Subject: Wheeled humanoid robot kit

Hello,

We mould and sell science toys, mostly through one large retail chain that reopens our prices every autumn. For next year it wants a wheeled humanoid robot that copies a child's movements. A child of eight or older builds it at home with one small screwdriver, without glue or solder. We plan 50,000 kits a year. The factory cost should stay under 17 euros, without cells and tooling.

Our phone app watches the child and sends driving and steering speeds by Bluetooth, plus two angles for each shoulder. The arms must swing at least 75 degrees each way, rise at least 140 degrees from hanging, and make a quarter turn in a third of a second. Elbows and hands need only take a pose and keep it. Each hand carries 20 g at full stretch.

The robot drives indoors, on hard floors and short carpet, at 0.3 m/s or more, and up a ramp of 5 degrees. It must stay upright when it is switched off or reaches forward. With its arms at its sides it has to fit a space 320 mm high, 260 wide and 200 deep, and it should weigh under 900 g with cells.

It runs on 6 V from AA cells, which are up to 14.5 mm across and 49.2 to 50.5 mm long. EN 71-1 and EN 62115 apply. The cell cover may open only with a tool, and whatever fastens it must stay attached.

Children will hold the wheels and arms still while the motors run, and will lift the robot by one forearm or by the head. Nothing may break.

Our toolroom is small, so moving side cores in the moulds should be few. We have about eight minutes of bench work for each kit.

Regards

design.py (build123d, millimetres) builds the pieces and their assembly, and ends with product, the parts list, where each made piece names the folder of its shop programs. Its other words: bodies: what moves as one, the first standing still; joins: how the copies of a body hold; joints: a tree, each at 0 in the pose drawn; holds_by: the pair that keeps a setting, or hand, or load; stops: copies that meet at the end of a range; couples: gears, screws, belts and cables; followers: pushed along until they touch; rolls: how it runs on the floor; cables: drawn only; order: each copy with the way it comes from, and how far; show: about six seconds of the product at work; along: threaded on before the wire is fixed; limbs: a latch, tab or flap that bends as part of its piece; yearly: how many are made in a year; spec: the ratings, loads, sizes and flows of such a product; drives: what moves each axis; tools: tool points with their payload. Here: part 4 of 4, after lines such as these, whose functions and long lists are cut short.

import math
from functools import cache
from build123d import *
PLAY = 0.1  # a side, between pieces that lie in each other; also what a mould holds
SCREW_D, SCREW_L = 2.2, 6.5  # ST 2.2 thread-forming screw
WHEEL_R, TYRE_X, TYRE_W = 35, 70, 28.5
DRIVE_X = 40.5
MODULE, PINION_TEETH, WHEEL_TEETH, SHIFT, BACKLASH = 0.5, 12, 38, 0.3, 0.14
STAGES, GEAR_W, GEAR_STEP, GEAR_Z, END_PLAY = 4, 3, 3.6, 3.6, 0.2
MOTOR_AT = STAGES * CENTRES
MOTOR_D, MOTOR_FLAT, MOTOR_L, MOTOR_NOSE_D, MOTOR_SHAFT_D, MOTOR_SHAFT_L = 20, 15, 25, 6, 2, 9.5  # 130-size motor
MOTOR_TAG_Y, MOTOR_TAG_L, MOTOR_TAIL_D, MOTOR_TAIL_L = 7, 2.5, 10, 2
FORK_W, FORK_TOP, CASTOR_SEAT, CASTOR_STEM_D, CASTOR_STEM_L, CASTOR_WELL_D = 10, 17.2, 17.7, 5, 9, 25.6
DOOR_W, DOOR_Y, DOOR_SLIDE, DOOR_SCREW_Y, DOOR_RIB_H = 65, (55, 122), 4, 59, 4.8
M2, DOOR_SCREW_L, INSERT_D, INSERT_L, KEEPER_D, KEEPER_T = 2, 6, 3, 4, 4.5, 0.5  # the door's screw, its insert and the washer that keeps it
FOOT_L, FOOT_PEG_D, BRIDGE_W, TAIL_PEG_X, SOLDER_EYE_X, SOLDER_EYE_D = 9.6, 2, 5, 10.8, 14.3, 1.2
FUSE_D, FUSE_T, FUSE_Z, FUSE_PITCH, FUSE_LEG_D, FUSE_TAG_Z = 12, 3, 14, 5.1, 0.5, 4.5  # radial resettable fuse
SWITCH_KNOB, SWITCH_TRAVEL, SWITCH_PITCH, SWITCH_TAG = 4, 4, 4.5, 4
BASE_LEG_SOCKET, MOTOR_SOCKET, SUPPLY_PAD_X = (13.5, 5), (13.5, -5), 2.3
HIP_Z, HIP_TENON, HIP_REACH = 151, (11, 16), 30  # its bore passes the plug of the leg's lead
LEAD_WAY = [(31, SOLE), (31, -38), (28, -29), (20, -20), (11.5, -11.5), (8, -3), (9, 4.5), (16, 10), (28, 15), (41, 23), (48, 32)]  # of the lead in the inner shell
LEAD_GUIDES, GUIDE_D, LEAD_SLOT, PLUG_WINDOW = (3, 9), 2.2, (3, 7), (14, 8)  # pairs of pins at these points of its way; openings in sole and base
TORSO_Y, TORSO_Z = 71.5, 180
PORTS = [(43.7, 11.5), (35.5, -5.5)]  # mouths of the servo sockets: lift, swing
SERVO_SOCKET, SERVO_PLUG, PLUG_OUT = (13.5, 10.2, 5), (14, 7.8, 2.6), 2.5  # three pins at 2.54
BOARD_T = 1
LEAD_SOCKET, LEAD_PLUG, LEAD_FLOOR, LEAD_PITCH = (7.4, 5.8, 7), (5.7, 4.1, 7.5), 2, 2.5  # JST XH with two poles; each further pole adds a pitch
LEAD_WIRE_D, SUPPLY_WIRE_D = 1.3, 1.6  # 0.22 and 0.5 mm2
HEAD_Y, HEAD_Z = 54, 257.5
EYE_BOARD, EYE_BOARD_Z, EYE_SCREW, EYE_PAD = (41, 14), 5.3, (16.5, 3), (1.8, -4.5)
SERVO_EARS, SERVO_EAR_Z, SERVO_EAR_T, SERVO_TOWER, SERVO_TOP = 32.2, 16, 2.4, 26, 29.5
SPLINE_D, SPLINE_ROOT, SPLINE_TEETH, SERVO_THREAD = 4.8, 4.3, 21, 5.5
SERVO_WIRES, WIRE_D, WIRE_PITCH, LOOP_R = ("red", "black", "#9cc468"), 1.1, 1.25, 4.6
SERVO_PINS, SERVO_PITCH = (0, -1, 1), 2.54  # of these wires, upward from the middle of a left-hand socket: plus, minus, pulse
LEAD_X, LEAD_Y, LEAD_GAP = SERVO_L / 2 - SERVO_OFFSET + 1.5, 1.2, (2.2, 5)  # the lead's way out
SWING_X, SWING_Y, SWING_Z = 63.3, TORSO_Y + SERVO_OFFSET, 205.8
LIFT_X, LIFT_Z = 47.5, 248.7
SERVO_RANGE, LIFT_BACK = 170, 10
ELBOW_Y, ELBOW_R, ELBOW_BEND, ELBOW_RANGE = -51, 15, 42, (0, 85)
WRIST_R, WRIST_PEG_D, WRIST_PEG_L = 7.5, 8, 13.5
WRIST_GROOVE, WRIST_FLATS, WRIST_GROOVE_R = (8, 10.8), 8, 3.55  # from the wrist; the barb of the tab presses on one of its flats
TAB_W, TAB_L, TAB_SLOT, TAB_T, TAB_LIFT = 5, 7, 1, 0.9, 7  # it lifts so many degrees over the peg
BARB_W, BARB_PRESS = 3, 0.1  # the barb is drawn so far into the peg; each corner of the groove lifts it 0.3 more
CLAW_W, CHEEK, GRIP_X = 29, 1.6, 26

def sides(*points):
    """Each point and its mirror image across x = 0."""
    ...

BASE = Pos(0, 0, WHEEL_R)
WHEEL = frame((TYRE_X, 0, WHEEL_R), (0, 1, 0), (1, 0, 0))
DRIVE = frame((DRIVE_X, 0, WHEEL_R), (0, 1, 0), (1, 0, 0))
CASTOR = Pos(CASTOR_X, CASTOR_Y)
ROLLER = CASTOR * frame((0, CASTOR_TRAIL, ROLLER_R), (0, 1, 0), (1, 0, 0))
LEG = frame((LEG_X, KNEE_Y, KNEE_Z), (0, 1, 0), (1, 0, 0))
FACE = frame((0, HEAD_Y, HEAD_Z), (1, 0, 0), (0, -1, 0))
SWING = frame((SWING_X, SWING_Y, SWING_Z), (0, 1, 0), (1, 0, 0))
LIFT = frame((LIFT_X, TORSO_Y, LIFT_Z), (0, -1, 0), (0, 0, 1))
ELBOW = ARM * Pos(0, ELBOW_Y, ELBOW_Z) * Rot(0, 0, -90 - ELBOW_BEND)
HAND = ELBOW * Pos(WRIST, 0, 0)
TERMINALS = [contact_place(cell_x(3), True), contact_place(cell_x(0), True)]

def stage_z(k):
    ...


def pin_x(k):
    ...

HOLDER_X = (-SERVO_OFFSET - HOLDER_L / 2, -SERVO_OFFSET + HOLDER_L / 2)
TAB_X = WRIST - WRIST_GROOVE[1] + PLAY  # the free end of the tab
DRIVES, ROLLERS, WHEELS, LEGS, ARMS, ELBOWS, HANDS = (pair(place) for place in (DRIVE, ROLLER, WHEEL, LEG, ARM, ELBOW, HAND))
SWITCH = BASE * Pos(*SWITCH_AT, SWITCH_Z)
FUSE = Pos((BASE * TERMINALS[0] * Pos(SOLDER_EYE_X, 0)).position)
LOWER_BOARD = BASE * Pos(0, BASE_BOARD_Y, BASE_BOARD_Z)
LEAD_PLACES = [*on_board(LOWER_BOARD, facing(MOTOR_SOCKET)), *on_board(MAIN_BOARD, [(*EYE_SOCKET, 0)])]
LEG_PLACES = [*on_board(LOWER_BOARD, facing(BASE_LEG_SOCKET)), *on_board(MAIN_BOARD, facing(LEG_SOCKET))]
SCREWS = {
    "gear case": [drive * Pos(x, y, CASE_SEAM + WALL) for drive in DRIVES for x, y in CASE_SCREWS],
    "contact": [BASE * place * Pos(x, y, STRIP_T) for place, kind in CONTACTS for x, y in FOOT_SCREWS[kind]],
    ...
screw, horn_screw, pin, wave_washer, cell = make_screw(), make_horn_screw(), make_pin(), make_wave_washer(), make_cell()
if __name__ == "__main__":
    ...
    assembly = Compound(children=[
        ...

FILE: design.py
        *[place * screw for places in SCREWS.values() for place in places],  # Screw
    ])

# ---- The product
WHITE, DARK, BLACK, ORANGE, IVORY = "white plastic", "#4a4a4c plastic", "#2b2b2d plastic", "#f08a3c plastic", "#efe9da plastic"
MOULDED = [
    ("ABS", WHITE, "Base bottom, Base top, Battery door, Wheel disc, Hub cap, Left leg outer, Right leg outer, Left leg inner, Right leg inner, Torso front, Torso back, "
                   "Head front, Head back, Arm plate, Left upper arm, Right upper arm, Forearm inner, Forearm outer, Gear case, Gear lid"),
    ("ABS", DARK, "Deck plate, Grille, Rim, Left thigh panel, Right thigh panel, Left shin panel, Right shin panel, Knee cap, Left chest panel, Right chest panel, "
                  "Left belly trim, Right belly trim, Lens bezel, Lamp ring, Neck, Left swing holder, Right swing holder, Left lift holder, Right lift holder, "
                  "Left holder lid, Right holder lid, Ear disc, Shoulder cap, Left elbow drum, Right elbow drum, Forearm panel, Claw"),
    ("PC", "#1c2024 plastic", "Visor"),
    ("PC", "#4db4ea plastic", "Eye lens, Chest lens"),
    ("PC", "#f3dccd plastic", "Lamp lens"),
    ("acetal (POM)", IVORY, "Roller, Castor fork, Wheel hub, Motor pinion, Cluster gear, Axle gear"),
    ("PA6", IVORY, "Servo horn"),
    ("HDPE", BLACK, "Hose"),
    ("TPE", ORANGE, "Tyre, Claw liner"),
]
OTHERS = [("stainless spring steel 301", "nickel", "Bridge contact, End contact"), ("cold-heading steel C10C", "zinc steel", "Axle"), ("FR4", "green plastic", "Main board, Base board, Eye board")]
MADE = {name: {"folder": name.lower().replace(" ", "_"), "material": material, "finish": finish} for material, finish, names in MOULDED + OTHERS for name in names.split(", ")}
MADE["Bridge contact"]["flexible"] = MADE["End contact"]["flexible"] = True
MOTOR, SERVO, SLIDE_SWITCH = "DC motor, size 130, 3 to 6 V 1.2 A stall, with knurled shaft and suppression capacitor", "micro servo 9 g, 4.8 to 6 V 0.6 A stall", "slide switch 5 A with solder tags"

BOUGHT = {
    "Screw": {"bought": "TAPPING 2.2x6.5"},
    "Horn screw": {"bought": "ISO7045 M2x8"},
    "Door screw": {"bought": "ISO7045 M2x6"},
    "Insert": {"bought": "INSERT M2x4"},
    "Retaining washer": {"bought": "retaining washer for M2, 4.5 x 0.5, grips the thread", "material": "PA6", "finish": IVORY, "grams": 0.01},
    "Flange screw": {"bought": "thread-forming screw ST2.2 x 6.5 with a washer head of 7", "material": "steel", "finish": "zinc steel", "grams": 0.4,
                     "threads": [{"male": True, "d": SCREW_D, "pitch": -0.8, "from": [0, 0, 0], "to": [0, 0, -SCREW_L]}]},
    "Roller pin": {"bought": "knurled pin 2 x 10, straight knurl 1.5 long at one end", "material": "steel", "finish": "steel", "grams": 0.24},
    "Fuse": {"bought": "resettable fuse, radial leads at 5.1, 30 V, holds 1.85 A, trips at 3.7 A", "material": "copper", "finish": "#d9b23a plastic", "grams": 0.6},
    "Pin": {"bought": "ISO2338 2x18"},
    "Wave washer": {"bought": "wave spring washer 16 x 8.4 x 0.15, three waves, free height 1.3, 35 N at 0.6", "material": "spring steel", "finish": "blackened steel", "grams": 0.2, "flexible": True},
    "Cell": {"bought": "CELL AA", "grams": 23},
    "Wheel motor": {"bought": MOTOR, "material": "steel", "finish": "zinc steel", "grams": 16.2},
    "Motor shaft": {"bought": MOTOR, "material": "steel", "finish": "steel", "grams": 0.8},
    "Servo": {"bought": SERVO, "material": "PC", "finish": "#2f35a0 plastic", "grams": 8.5},
    "Servo output": {"bought": SERVO, "material": "PA6", "finish": IVORY, "grams": 0.5,
                     "threads": [{"male": False, "d": M2, "pitch": 0.4, "from": [0, 0, SERVO_TOP], "to": [0, 0, SERVO_TOP - SERVO_THREAD]}]},
    "Power switch": {"bought": SLIDE_SWITCH, "material": "steel", "finish": "nickel", "grams": 1.8},
    "Switch knob": {"bought": SLIDE_SWITCH, "material": "PA6", "finish": BLACK, "grams": 0.2},
    "Servo socket": {"bought": "shrouded header, 3 pins at 2.54, angled, 3 A", "material": "PA6", "finish": DARK, "grams": 0.5},
    "Servo plug": {"bought": "servo plug, 3 pins at 2.54, keyed, 3 A", "material": "PA6", "finish": BLACK, "grams": 0.4},
    "Lead socket": {"bought": "JST XH header B2B-XH-A, 3 A", "material": "PA6", "finish": IVORY, "grams": 0.3},
    "Lead plug": {"bought": "JST XH plug XHP-2, 3 A", "material": "PA6", "finish": IVORY, "grams": 0.2},
    "Leg socket": {"bought": "JST XH header B4B-XH-A, 3 A", "material": "PA6", "finish": IVORY, "grams": 0.5},
    "Leg plug": {"bought": "JST XH plug XHP-4, 3 A", "material": "PA6", "finish": IVORY, "grams": 0.3},
}
UP, DOWN, FRONT, BACK = [0, 0, 1], [0, 0, -1], [0, -1, 0], [0, 1, 0]
SCREW_GROUPS = [group for group, places in SCREWS.items() for _ in places]


def screws(group):
    return [f"Screw-{k + 1}" for k, name in enumerate(SCREW_GROUPS) if name == group]


def copies(piece, count):
    return [f"{piece}-{k + 1}" for k in range(count)]


def plugs(sockets):
    return [name.replace("socket", "plug") for name in sockets]


def put(names, way=None, travel=30):
    names = names.split(", ") if isinstance(names, str) else names
    return {"put": names, "from": way, "travel": travel} if way else {"put": names}


def group(name, *steps):
    return {"group": name, "steps": list(steps)}


def ways(points, first, last):
    """The direction of a run at each of its points."""
    return [Vector(first), *[((b - a).normalized() + (c - b).normalized()).normalized() for a, b, c in zip(points, points[1:], points[2:])], Vector(last)]


def strand(points, first, last, start, u, v=0):
    """One wire of a bundle that runs through the points: u to the side, which is along start at first."""
    points, side, out = [Vector(p) for p in points], Vector(start), []
    for p, way in zip(points, ways(points, first, last)):
        side = (side - way * side.dot(way)).normalized()
        out.append((p + side * u + way.cross(side) * v, way))
    return out


def wire(colour, run, bodies=(), hand=1, d=WIRE_D):
    """A wire through (point, direction); its first points may lie on moving bodies. hand -1 mirrors it to the right side."""
    def plain(v):
        return [round(hand * v.X, 2), round(v.Y, 2), round(v.Z, 2)]

    return {"d": d, "finish": f"{colour} plastic", "through": [[body, plain(p), plain(way)] for body, (p, way) in zip([*bodies, *["body"] * len(run)], run)]}


def lead(*points, first, last):
    """The run of a single wire, from one terminal to the other."""
    return strand(points, first, last, (1, 1, 1), 0)


def flat_wire(points, first, last, start, end, u):
    """One wire of a flat lead, u from its middle; the lead's width twists evenly on the way, from along start to along end."""
    middle, edge = (strand(points, first, last, start, k) for k in (0, 1))
    twist = (edge[-1][0] - middle[-1][0]).get_signed_angle(Vector(end), Vector(last))
    return [(p + (q - p).rotate(Axis((0, 0, 0), way), twist * k / (len(points) - 1)) * u, way) for k, ((p, way), (q, _)) in enumerate(zip(middle, edge))]


def plug_top(place, pole=0):
    """Where a wire leaves its plug; pole: so many pitches from the middle."""
    return (place * Pos(pole * LEAD_PITCH, 0, LEAD_FLOOR + LEAD_PLUG[2])).position


def leg_wire(pole):
    """From the base board round a loop, up through the sole, the inner shell and the hip's tenon, and round another loop to the main board."""
    lower, upper = LEG_PLACES[::2]
    (x0, y0, z0), (x, y, z), u = plug_top(lower), plug_top(upper), pole * (LEAD_WIRE_D + PLAY)
    leg = [(LEG * Pos(*spot, -LEAD_SLOT[1] / 2)).position for spot in LEAD_WAY]
    sole, slope = leg[0], (leg[-1] - leg[-2]).normalized()
    base = [(x0, y0, z0), (x0 + 1.5, y0 + 0.6, z0 + 4.4), (x0 + 6, y0 + 3, 52.3), (28, 100.5, 52.3), (38, 103, 51), (48, 101, 50), (53, 93, 49.5), (52, 81, 49.5), (49.5, 68, 49.5),
            (sole.X, sole.Y + 8, 49.7), (sole.X, sole.Y + 2.2, 52), (sole.X, sole.Y, 57.5)]
    hip = [leg[-1], (46.5, 68.8, 144.8), (41.5, 70.8, 149.3), (34, TORSO_Y, HIP_Z), (24, TORSO_Y, HIP_Z), (18.3, 69.3, HIP_Z + 0.3), (x, 63, HIP_Z + 1), (x, 54, HIP_Z + 2.5), (x, y - 17.5, z - 5)]
    turn = [(x, y - 3 * LOOP_R - LOOP_R * math.cos(a), z + 16 + LOOP_R * math.sin(a)) for a in map(math.radians, range(0, 181, 45))]
    slack = [(x, y - 4 * LOOP_R, z + 6), *turn, (x, y - 2 * LOOP_R, z + 10), (x, y - 2 * LOOP_R, z + 5.2), (x, y - 7.7, z + 1.5), (x, y - 4, z), (x, y, z)]
    run = [*flat_wire(base, UP, UP, (1, 0, 0), (-1, 0, 0), u), *strand(leg, UP, slope, (-1, 0, 0), u), *flat_wire(hip + slack, slope, BACK, (-1, 0, 0), (1, 0, 0), u)[1:]]
    return [(plug_top(lower, pole), Vector(UP)), *run[1:-1], (plug_top(upper, pole), Vector(BACK))]


def motor_wire(tag):
    """From the upper (1) or lower (-1) tag of the motor to its plug on the base board."""
    x, top = DRIVE_X - MOTOR_L - MOTOR_TAG_L, plug_top(LEAD_PLACES[0], tag / 2)
    return lead((x, MOTOR_AT, WHEEL_R + tag * MOTOR_TAG_Y), (x - 4.5 + tag, MOTOR_AT + 3.5, WHEEL_R + 1 + tag * 6.5), (7 + tag, 62, 42 + 3 * tag), (top.X - 3, 72, 49), top + Vector(-0.5, -5.5, 5),
                top + Vector(0, -1.4, 3.6), top, first=(-1, 0, 0), last=DOWN)


def servo_lead(place):
    """From the servo out through the side of its holder."""
    return [(place * Pos(x, LEAD_Y)).position for x in (LEAD_X, HOLDER_X[1] - 0.5, HOLDER_X[1] + 1.2)]


def servo_wire(points, first, start, k, pin):
    """One wire of a servo's lead, k from its middle. It crosses the others on the way, and fans out to its pin of the plug."""
    inward, pitches = (-1, 0, 0), (WIRE_PITCH, (WIRE_PITCH + SERVO_PITCH) / 2, SERVO_PITCH)
    run, crossing = ([p for p, _ in strand(points, first, inward, start, u * WIRE_PITCH, v * WIRE_PITCH)] for u, v in ((k, 0), ((k + pin) / 2, k - pin)))
    spots = [*run[:-4], crossing[-4], *[Vector(p) + Vector(UP) * pin * pitch for p, pitch in zip(points[-3:], pitches)]]
    return list(zip(spots, ways(spots, first, inward)))


def one_side(n, word, hand):
    """Bodies, joints, joins, steps and wires of the left side (n = 1, hand = 1) or of the right (n = 2, hand = -1)."""
    side, out, inward, lift = word.lower(), [hand, 0, 0], [-hand, 0, 0], n + 2
    gears, pins = ([f"{piece}-{n + 2 * k}" for k in range(STAGES - 1)] for piece in ("Cluster gear", "Pin"))
    leg_inner, leg_outer, upper_arm, swing_holder, lift_holder = (f"{word} {piece}-1" for piece in ("leg inner", "leg outer", "upper arm", "swing holder", "lift holder"))
    elbow_drum = f"{word} elbow drum-1"
    swing_lid, lift_lid = copies(f"{word} holder lid", 2)
    arm_screw, elbow_screw, forearm_screw, panel_screw = (screws(name)[n - 1] for name in ("upper arm", "elbow", "forearm", "thigh panel"))
    wheel, rotor, castor, roller, tab = (f"{side} {name}" for name in ("wheel", "rotor", "castor", "roller", "wrist tab"))
    stages = [f"{side} gear {k + 1}" for k in range(STAGES - 1)]
    shoulder_body, arm, forearm, claw = (f"{side} {body}" for body in ("shoulder", "upper arm", "forearm", "hand"))
    elbow_range, wrist_axis = [angle - ELBOW_BEND for angle in ELBOW_RANGE], list(Plane(HAND).x_dir)
    tab_root = Plane(ELBOWS[n - 1] * Pos(TAB_X + TAB_L, 0, TAB_T / 2 - WRIST_R))

    def hinge(name, on, moves, place, axis, **more):
        x, y, z = place.position
        return {"name": name, "type": "hinge", "on": on, "moves": moves, "at": [hand * x, y, z], "axis": axis, **more}

    train = list(zip([rotor, *stages, wheel], [f"Motor pinion-{n}", *gears, f"Axle gear-{n}"]))
    (upper_x, upper_z), (lower_x, lower_z) = [(x + PLUG_OUT, TORSO_Z + y) for x, y in PORTS]
    swing_loop = [*servo_lead(SWING), (SWING_X, 92, 205.6), (SWING_X, 93.3, 201), (SWING_X, 89, 197.3), (SWING_X + 0.5, 80, 196), (SWING_X + 2, 73.5, 189), (SWING_X - 2, TORSO_Y, 180.5), (lower_x + 12, TORSO_Y, lower_z + 0.5), (lower_x + 4, TORSO_Y, lower_z), (lower_x, TORSO_Y, lower_z)]
    lift_loop = [*servo_lead(LIFT), (48.7, 57.3, LIFT_Z + 1), (48.9, 54.7, LIFT_Z + 4.7), (48.5, 56.5, LIFT_Z + 11), (50, 67, LIFT_Z + 17), (57, 88, LIFT_Z + 17.5), (62, 105, LIFT_Z - 6), (54, 102, 210), (51.5, 88, upper_z + 1.5), (upper_x + 6, 77, upper_z), (upper_x + 3.6, 72.6, upper_z), (upper_x, TORSO_Y, upper_z)]
    return {
        "bodies": {
            wheel: [f"{piece}-{n}" for piece in ("Axle", "Axle gear", "Wheel hub", "Rim", "Tyre", "Wheel disc", "Flange screw", "Hub cap")],
            **{body: [gear] for body, gear in zip(stages, gears)},
            rotor: [f"Motor shaft-{n}", f"Motor pinion-{n}"],
            castor: [f"Castor fork-{n}", f"Roller pin-{n}", f"Flange screw-{n + 2}"],
            roller: [f"Roller-{n}"],
            shoulder_body: [lift_holder, lift_lid, f"Servo-{lift}", f"Servo output-{n}", f"Servo horn-{n}", f"Horn screw-{n}"],
            arm: [upper_arm, f"Arm plate-{n}", f"Shoulder cap-{n}", arm_screw, f"Servo output-{lift}", f"Servo horn-{lift}", f"Horn screw-{lift}"],
            forearm: [*[f"{piece}-{n}" for piece in ("Forearm inner", "Forearm outer", "Forearm panel", "Wave washer")], elbow_drum, elbow_screw, forearm_screw],
            claw: [f"Claw-{n}", f"Claw liner-{n}"],
        },
        "joints": [
            hinge(wheel, "body", wheel, WHEEL, [1, 0, 0]),
            *[hinge(body, "body", body, DRIVE * Pos(pin_x(k), 0, stage_z(k)), [1, 0, 0]) for k, body in enumerate(stages)],
            hinge(rotor, "body", rotor, DRIVE * Pos(MOTOR_AT, 0), [1, 0, 0]),
            hinge(castor, "body", castor, CASTOR * Pos(0, 0, CASTOR_SEAT), UP),
            hinge(roller, castor, roller, ROLLER, [1, 0, 0]),
            hinge(f"{side} swing", "body", shoulder_body, SWING * Pos(0, SERVO_TOP), [0, 0, -hand], range=[-SERVO_RANGE / 2, SERVO_RANGE / 2]),
            hinge(f"{side} lift", shoulder_body, arm, LIFT * Pos(0, SERVO_TOP), [-1, 0, 0], range=[-LIFT_BACK, SERVO_RANGE - LIFT_BACK]),
            hinge(f"{side} elbow", arm, forearm, ELBOW, [-1, 0, 0], range=elbow_range, holds_by=[f"Wave washer-{n}", upper_arm]),
            hinge(f"{side} wrist", forearm, claw, HAND, [v * hand for v in wrist_axis], holds_by=[tab, f"Claw-{n}"]),
        ],
        "limbs": [{"name": tab, "of": f"Forearm inner-{n}", "box": [[TAB_X - PLAY, -TAB_W / 2 - PLAY, -WRIST_R - 1], [TAB_X + TAB_L, TAB_W / 2 + PLAY, PLAY + BARB_PRESS - WRIST_GROOVE_R]],
                   "at": list(tab_root.origin), "axis": list(-tab_root.y_dir), "range": [0, TAB_LIFT]}],
        "followers": [{"joint": tab, "between": [f"Forearm inner-{n}", f"Claw-{n}"], "toward": -1}],
        "stops": [{"joint": f"{side} elbow", "at": angle, "between": [f"Forearm inner-{n}", upper_arm]} for angle in elbow_range],
        "couples": [{"follows": fast, "drive": slow, "ratio": -WHEEL_TEETH / PINION_TEETH, "between": [pinion, gear]} for (fast, pinion), (slow, gear) in zip(train, train[1:])][::-1],
        "drives": [
            {"joint": wheel, "by": [f"Wheel motor-{n}", f"Motor shaft-{n}"], "rated": 0.06, "peak": 0.11, "speed": 600},  # peak: at the driver's limit of 0.51 A
            *[{"joint": f"{side} {joint}", "by": [f"Servo-{k}", f"Servo output-{k}"], "rated": 0.08, "peak": 0.16, "speed": 500} for joint, k in (("swing", n), ("lift", lift))],
        ],
        "tools": [{"on": f"Claw-{n}", "at": [v * s for v, s in zip((HAND * Pos(GRIP_X, 0)).position, (hand, 1, 1))], "payload_kg": 0.02}],
        "joins": [
            *[[f"{a}-{n}", f"{b}-{n}", "press"] for a, b in (("Motor pinion", "Motor shaft"), ("Axle gear", "Axle"), ("Wheel hub", "Axle"), ("Roller pin", "Castor fork"), ("Claw liner", "Claw"))],  # on knurls and barb rings
            [f"Tyre-{n}", f"Rim-{n}", "press"],  # stretched over the rim
            *[[f"{a}-{n}", f"{b}-{n}", "press"] for a, b in (("Hub cap", "Rim"), ("Forearm panel", "Forearm outer"))],
            *[[copy, leg_outer, "press"] for copy in (f"{word} thigh panel-1", f"{word} shin panel-1", f"Knee cap-{n}")],
            *[[f"{word} {piece}-1", "Torso front-1", "press"] for piece in ("chest panel", "belly trim")],
            *[[f"Grille-{n}", shell, "press"] for shell in ("Base top-1", "Base bottom-1")],
            [f"Knee cap-{lift}", leg_inner, "press"], [f"Shoulder cap-{n}", upper_arm, "press"],
            [f"Wheel disc-{n}", f"Rim-{n}", "snap"], [swing_lid, swing_holder, "snap"], [lift_lid, lift_holder, "snap"],
        ],
        "groups": [
            # Gear and hub are pressed on while the axle's other end stands on an anvil; the wheel is only slipped on and screwed
            group(f"{side} axle", put(f"Axle-{n}"), put(f"Axle gear-{n}", inward), put(f"Gear lid-{n}", out, 45), put(f"Wheel hub-{n}", out)),
            group(f"{side} drive", put(f"Gear case-{n}"), put(f"Wheel motor-{n}, Motor shaft-{n}", inward), put(f"Motor pinion-{n}", out), put(pins, out), *[put(gear, out) for gear in gears],
                  put(f"@{side} axle", out), put(screws("gear case")[2 * n - 2:2 * n], out)),
            group(castor, put(f"Castor fork-{n}"), put(f"Roller-{n}", DOWN), put(f"Roller pin-{n}", out)),
            group(wheel, put(f"Rim-{n}"), put(f"Tyre-{n}", out), put(f"Wheel disc-{n}", inward)),
            # The leg's lead, with a plug on each end, is pushed through the tenon and laid between the pins of the open inner shell
            group(f"{side} leg", put(leg_inner), put(f"Hose-{n}", out), put(leg_outer, out), put(screws("leg")[n - 1::2], out), put(f"{word} thigh panel-1, {word} shin panel-1, Knee cap-{n}", out),
                  put(panel_screw, out), put(f"Knee cap-{lift}", inward)),
            group(f"{side} swing servo", put(swing_holder), put(f"Servo-{n}, Servo output-{n}", out), put(swing_lid, out), put(f"Servo horn-{n}", UP)),
            group(claw, put(f"Claw-{n}"), put(f"Claw liner-{n}", inward, 40)),
            group(f"{side} arm", put(upper_arm), put(f"Forearm inner-{n}", inward), put(f"Wave washer-{n}", out), put(elbow_drum, out), put(elbow_screw, inward),
                  put(f"Forearm outer-{n}", out), put(forearm_screw, out), put(f"Forearm panel-{n}", out)),
        ],
        "wheel": [put(f"@{wheel}", out, 35), put(f"Flange screw-{n}", out), put(f"Hub cap-{n}", out)],
        "arm": [put(lift_holder, UP), put(f"Horn screw-{n}", UP), put(f"Servo-{lift}, Servo output-{lift}", UP), put(lift_lid, UP), put(f"Servo horn-{lift}", out), put(f"Arm plate-{n}", out),
                put(f"Horn screw-{lift}", out), put(f"@{side} arm", out, 60), put(arm_screw, out), put(f"Shoulder cap-{n}", out), put(f"@{claw}", wrist_axis, 20), put(f"Servo plug-{n}, Servo plug-{lift}", out, 13)],
        "cables": [
            *[wire(colour, servo_wire(swing_loop, BACK, (-1, 0, 0), k, hand * pin), (), hand) for k, colour, pin in zip((-1, 0, 1), SERVO_WIRES, SERVO_PINS)],
            *[wire(colour, servo_wire(lift_loop, FRONT, UP, k, hand * pin), [shoulder_body] * 7, hand) for k, colour, pin in zip((-1, 0, 1), SERVO_WIRES, SERVO_PINS)],
            *[wire(colour, motor_wire(tag), (), hand, LEAD_WIRE_D) for tag, colour in ((-1, "blue"), (1, "yellow"))],
            *[wire(colour, leg_wire(k - 1.5), (), hand, LEAD_WIRE_D) for k, colour in enumerate(("red", "black", "blue", "yellow"))],
        ],
    }


SIDES = [one_side(1, "Left", 1), one_side(2, "Right", -1)]


def of_both(key):
    return [item for side in SIDES for item in side[key]]


FUSED, MINUS = (FUSE * Pos(FUSE_PITCH / 2, 0, FUSE_TAG_Z)).position, (BASE * TERMINALS[1] * Pos(SOLDER_EYE_X, 0)).position
SWITCH_IN, SWITCH_OUT = ((SWITCH * Pos(x, 0, SWITCH_TAG)).position for x in (SWITCH_PITCH, 0))
PLUS_PAD, MINUS_PAD = ((LOWER_BOARD * Pos(x, y, BOARD_T)).position for x, y in sides((SUPPLY_PAD_X, 0)))
EYE_PADS, EYE_PLUG = (FACE * Pos(0, EYE_PAD[1], EYE_BOARD_Z)).position, plug_top(LEAD_PLACES[2])
EYE_RUN = [EYE_PADS + Vector(0, 4.8, -2.2), (0, HEAD_Y, 240), (0, HEAD_Y, 224), (-0.5, HEAD_Y - 2.5, 218.5), (-3.5, 44, 216), (-9, 37, 214), (-13, 39, 208), (-13, 50, 208),
           EYE_PLUG - Vector(0, 4, 0), EYE_PLUG]
BASE_SOCKETS, INNER_SOCKETS = [*copies("Lead socket", 2), *copies("Leg socket", 2)], ["Lead socket-3", "Leg socket-3", "Leg socket-4"]
MAIN_SOCKETS = [*copies("Servo socket", 4), *INNER_SOCKETS]

product = {
    "name": "Wheeled humanoid robot kit",
    "yearly": 50000,
    "pieces": {**MADE, **BOUGHT},
    "bodies": {"body": ["Base bottom-1"], "switch knob": ["Switch knob-1"], **SIDES[0]["bodies"], **SIDES[1]["bodies"]},
    "joins": [
        *of_both("joins"),
        ["Deck plate-1", "Base top-1", "press"], ["Visor-1", "Head front-1", "press"], ["Lens bezel-1", "Torso front-1", "press"], ["Lamp ring-1", "Torso front-1", "press"],
        ["Insert-1", "Base bottom-1", "press"],  # knurled, and set hot
        ["Fuse-1", "End contact-1", "solder"],
        *[[socket_copy, board, "solder"] for board, sockets in (("Main board-1", MAIN_SOCKETS), ("Base board-1", BASE_SOCKETS)) for socket_copy in sockets],
        *[[*plugs([socket_copy]), socket_copy, "press"] for socket_copy in MAIN_SOCKETS + BASE_SOCKETS],  # held by their sprung contacts, and pulled by hand
    ],
    "joints": [*of_both("joints"),
               {"name": "power", "type": "slide", "on": "body", "moves": "switch knob", "at": list(SWITCH.position), "axis": [1, 0, 0], "range": [-SWITCH_TRAVEL, 0], "holds_by": ["Switch knob-1", "Power switch-1"]}],
    "stops": [*of_both("stops"), *[{"joint": "power", "at": at, "between": ["Switch knob-1", "Power switch-1"]} for at in (-SWITCH_TRAVEL, 0)]],
    "limbs": of_both("limbs"),
    "followers": of_both("followers"),
    "couples": of_both("couples"),
    "drives": of_both("drives"),
    "tools": of_both("tools"),
    "rolls": {"along": FRONT, "wheels": [["left wheel", "Tyre-1"], ["right wheel", "Tyre-2"], ["left roller", "Roller-1"], ["right roller", "Roller-2"]]},
    # Rails: 6 V, 3.8 A at peak (two motors at their limit of 0.51 A, four servos stalled at 0.6 A, 0.35 A for radio and lamps), from four AA cells through the
    # resettable fuse on their plus contact and the 5 A power switch, which cuts all drives, to the base board; from there up both legs side by side, 1.9 A in
    # each 3 A lead, to a reverse-polarity switch on the main board. It feeds the motors, the servos and the lamps of chest and eyes.
    # 3.3 V, 0.35 A at peak, for the radio module and the belly lamp, from a regulator behind a step-up converter, which holds it while the cells sag to 2 V.
    # Wheel motors: a dual bridge driver on the main board, with dead time, current limit and thermal cut-out, asleep until the module wakes it. A stalled motor takes 1.3 W.
    # Each is reached by two wires of its leg's lead, the base board, and its own plugged pair.
    # Servos: 6 V through a resettable fuse each, and a pulse from the radio module through 1 k, each by its three-wire lead to a socket in the torso's side.
    # Eyes: a transistor on the main board, by two wires through the neck. There are no brakes, and no sensors but each servo's own potentiometer.
    # The legs' leads lie in loops in base and torso, so that either opens far enough to pull their plugs.
    "cables": [
        *of_both("cables"),
        *[wire(colour, run, d=SUPPLY_WIRE_D) for colour, run in (
            ("red", lead(FUSED, (28.5, 98, 33.5), (32, 88, 33.5), (39, 81, 33), (SWITCH_IN.X - 2.5, 77, 31), SWITCH_IN + Vector(0, 0.6, 4.5), SWITCH_IN, first=(0.4, -1, 0), last=DOWN)),
            ("red", lead(SWITCH_OUT, SWITCH_OUT + Vector(-0.5, -0.5, 7), (40, 71, 37), (26, 71.5, 40), (11, 75, 41), PLUS_PAD + Vector(1.5, -7, 6.5), PLUS_PAD + Vector(0.2, -1.8, 4.3), PLUS_PAD, first=UP, last=DOWN)),
            ("black", lead(MINUS, MINUS + Vector(0.5, 0, 5), (-16, 104, 40), (-7, 101.5, 42), MINUS_PAD + Vector(-0.7, 6, 6.5), MINUS_PAD + Vector(0, 1.7, 4.3), MINUS_PAD, first=UP, last=DOWN)))],
        *[wire(colour, [(EYE_PADS + Vector(k * EYE_PAD[0], 0, 0), Vector(BACK)), *flat_wire(EYE_RUN, (0, 0.65, -0.75), BACK, (1, 0, 0), (-1, 0, 0), k * LEAD_PITCH / 2)]) for k, colour in ((1, "red"), (-1, "black"))],
    ],
    "order": [
        *of_both("groups"),
        group("head", put("Head front-1"), put(copies("Eye lens", 2), FRONT), put("Visor-1", FRONT), put("Eye board-1", BACK), put(screws("eye board"), BACK), put(copies("Ear disc", 2), BACK),
              put("Head back-1", BACK), put(screws("head"), BACK), put("Neck-1", DOWN)),
        group("board", put("Main board-1"), put(MAIN_SOCKETS, FRONT)),
        # The leads of legs and eyes are plugged in while the back lies beside the open figure
        group("back", put("Torso back-1"), put("@board", FRONT), put(screws("main board"), FRONT), put(plugs(INNER_SOCKETS), FRONT)),
        group("figure", put("Torso front-1"), put("Left chest panel-1, Right chest panel-1, Left belly trim-1, Right belly trim-1", FRONT), put("Chest lens-1, Lamp lens-1", FRONT, 55),
              put("Lens bezel-1, Lamp ring-1", FRONT), put("@head", BACK, 60), put("@left leg", [1, 0, 0], 50), put("@right leg", [-1, 0, 0], 50),
              put("@left swing servo", BACK), put("@right swing servo", BACK), put("@back", BACK, 80), put(screws("torso") + screws("hip"), BACK, 45)),
        group("top", put("Base top-1"), put("Deck plate-1", UP), put("@figure", UP), put(screws("foot"), DOWN)),
        group("fused contact", put("End contact-1"), put("Fuse-1", UP)),
        group("lower board", put("Base board-1"), put(BASE_SOCKETS, UP)),
        put("Base bottom-1"), put("Insert-1", DOWN),
        put("@fused contact", DOWN, 45), put([*copies("Bridge contact", 3), "End contact-2"], DOWN), put(screws("contact"), DOWN),
        put("Power switch-1, Switch knob-1", UP, 40), put(screws("switch"), UP, 40),
        put("@lower board", UP), put(screws("base board"), UP),
        put("@left castor", DOWN), put("@right castor", DOWN), put("Flange screw-3, Flange screw-4", UP), put("@left drive", UP, 45), put("@right drive", UP, 45),
        put(plugs(BASE_SOCKETS), UP),  # those of the legs hang through the base top, which is held over the base
        put("@top", UP, 50), put(screws("base"), DOWN, 40), put(copies("Grille", 2), FRONT),
        *of_both("wheel"),
        *of_both("arm"),
        put(copies("Cell", 4), DOWN), put("Retaining washer-1", DOWN),
        {"put": ["Battery door-1"], "path": [[0, -DOOR_SLIDE + PLAY, 0], [0, 0, -8]]}, put("Door screw-1", DOWN, 9),  # from now on the washer keeps the screw in the door
    ],
    "show": [
        {"light": True, "seconds": 0.4},
        {"move": {"roll": 120, "left lift": 70, "right lift": 70}, "seconds": 1.2},
        {"move": {"left swing": 25, "right swing": 25}, "seconds": 0.7},
        {"move": {"left swing": -70, "right swing": -70, "left lift": 110, "right lift": 110}, "seconds": 1.1},
        {"move": {"left swing": 0, "right swing": 0, "left lift": 150, "right lift": 20}, "seconds": 0.9},
        {"move": {"left lift": 20, "right lift": 150}, "seconds": 0.7},
        {"move": {"roll": 0, "left lift": 0, "right lift": 0}, "seconds": 1.2},
    ],
    "spec": {"grams": 760, "volts": 6},
}
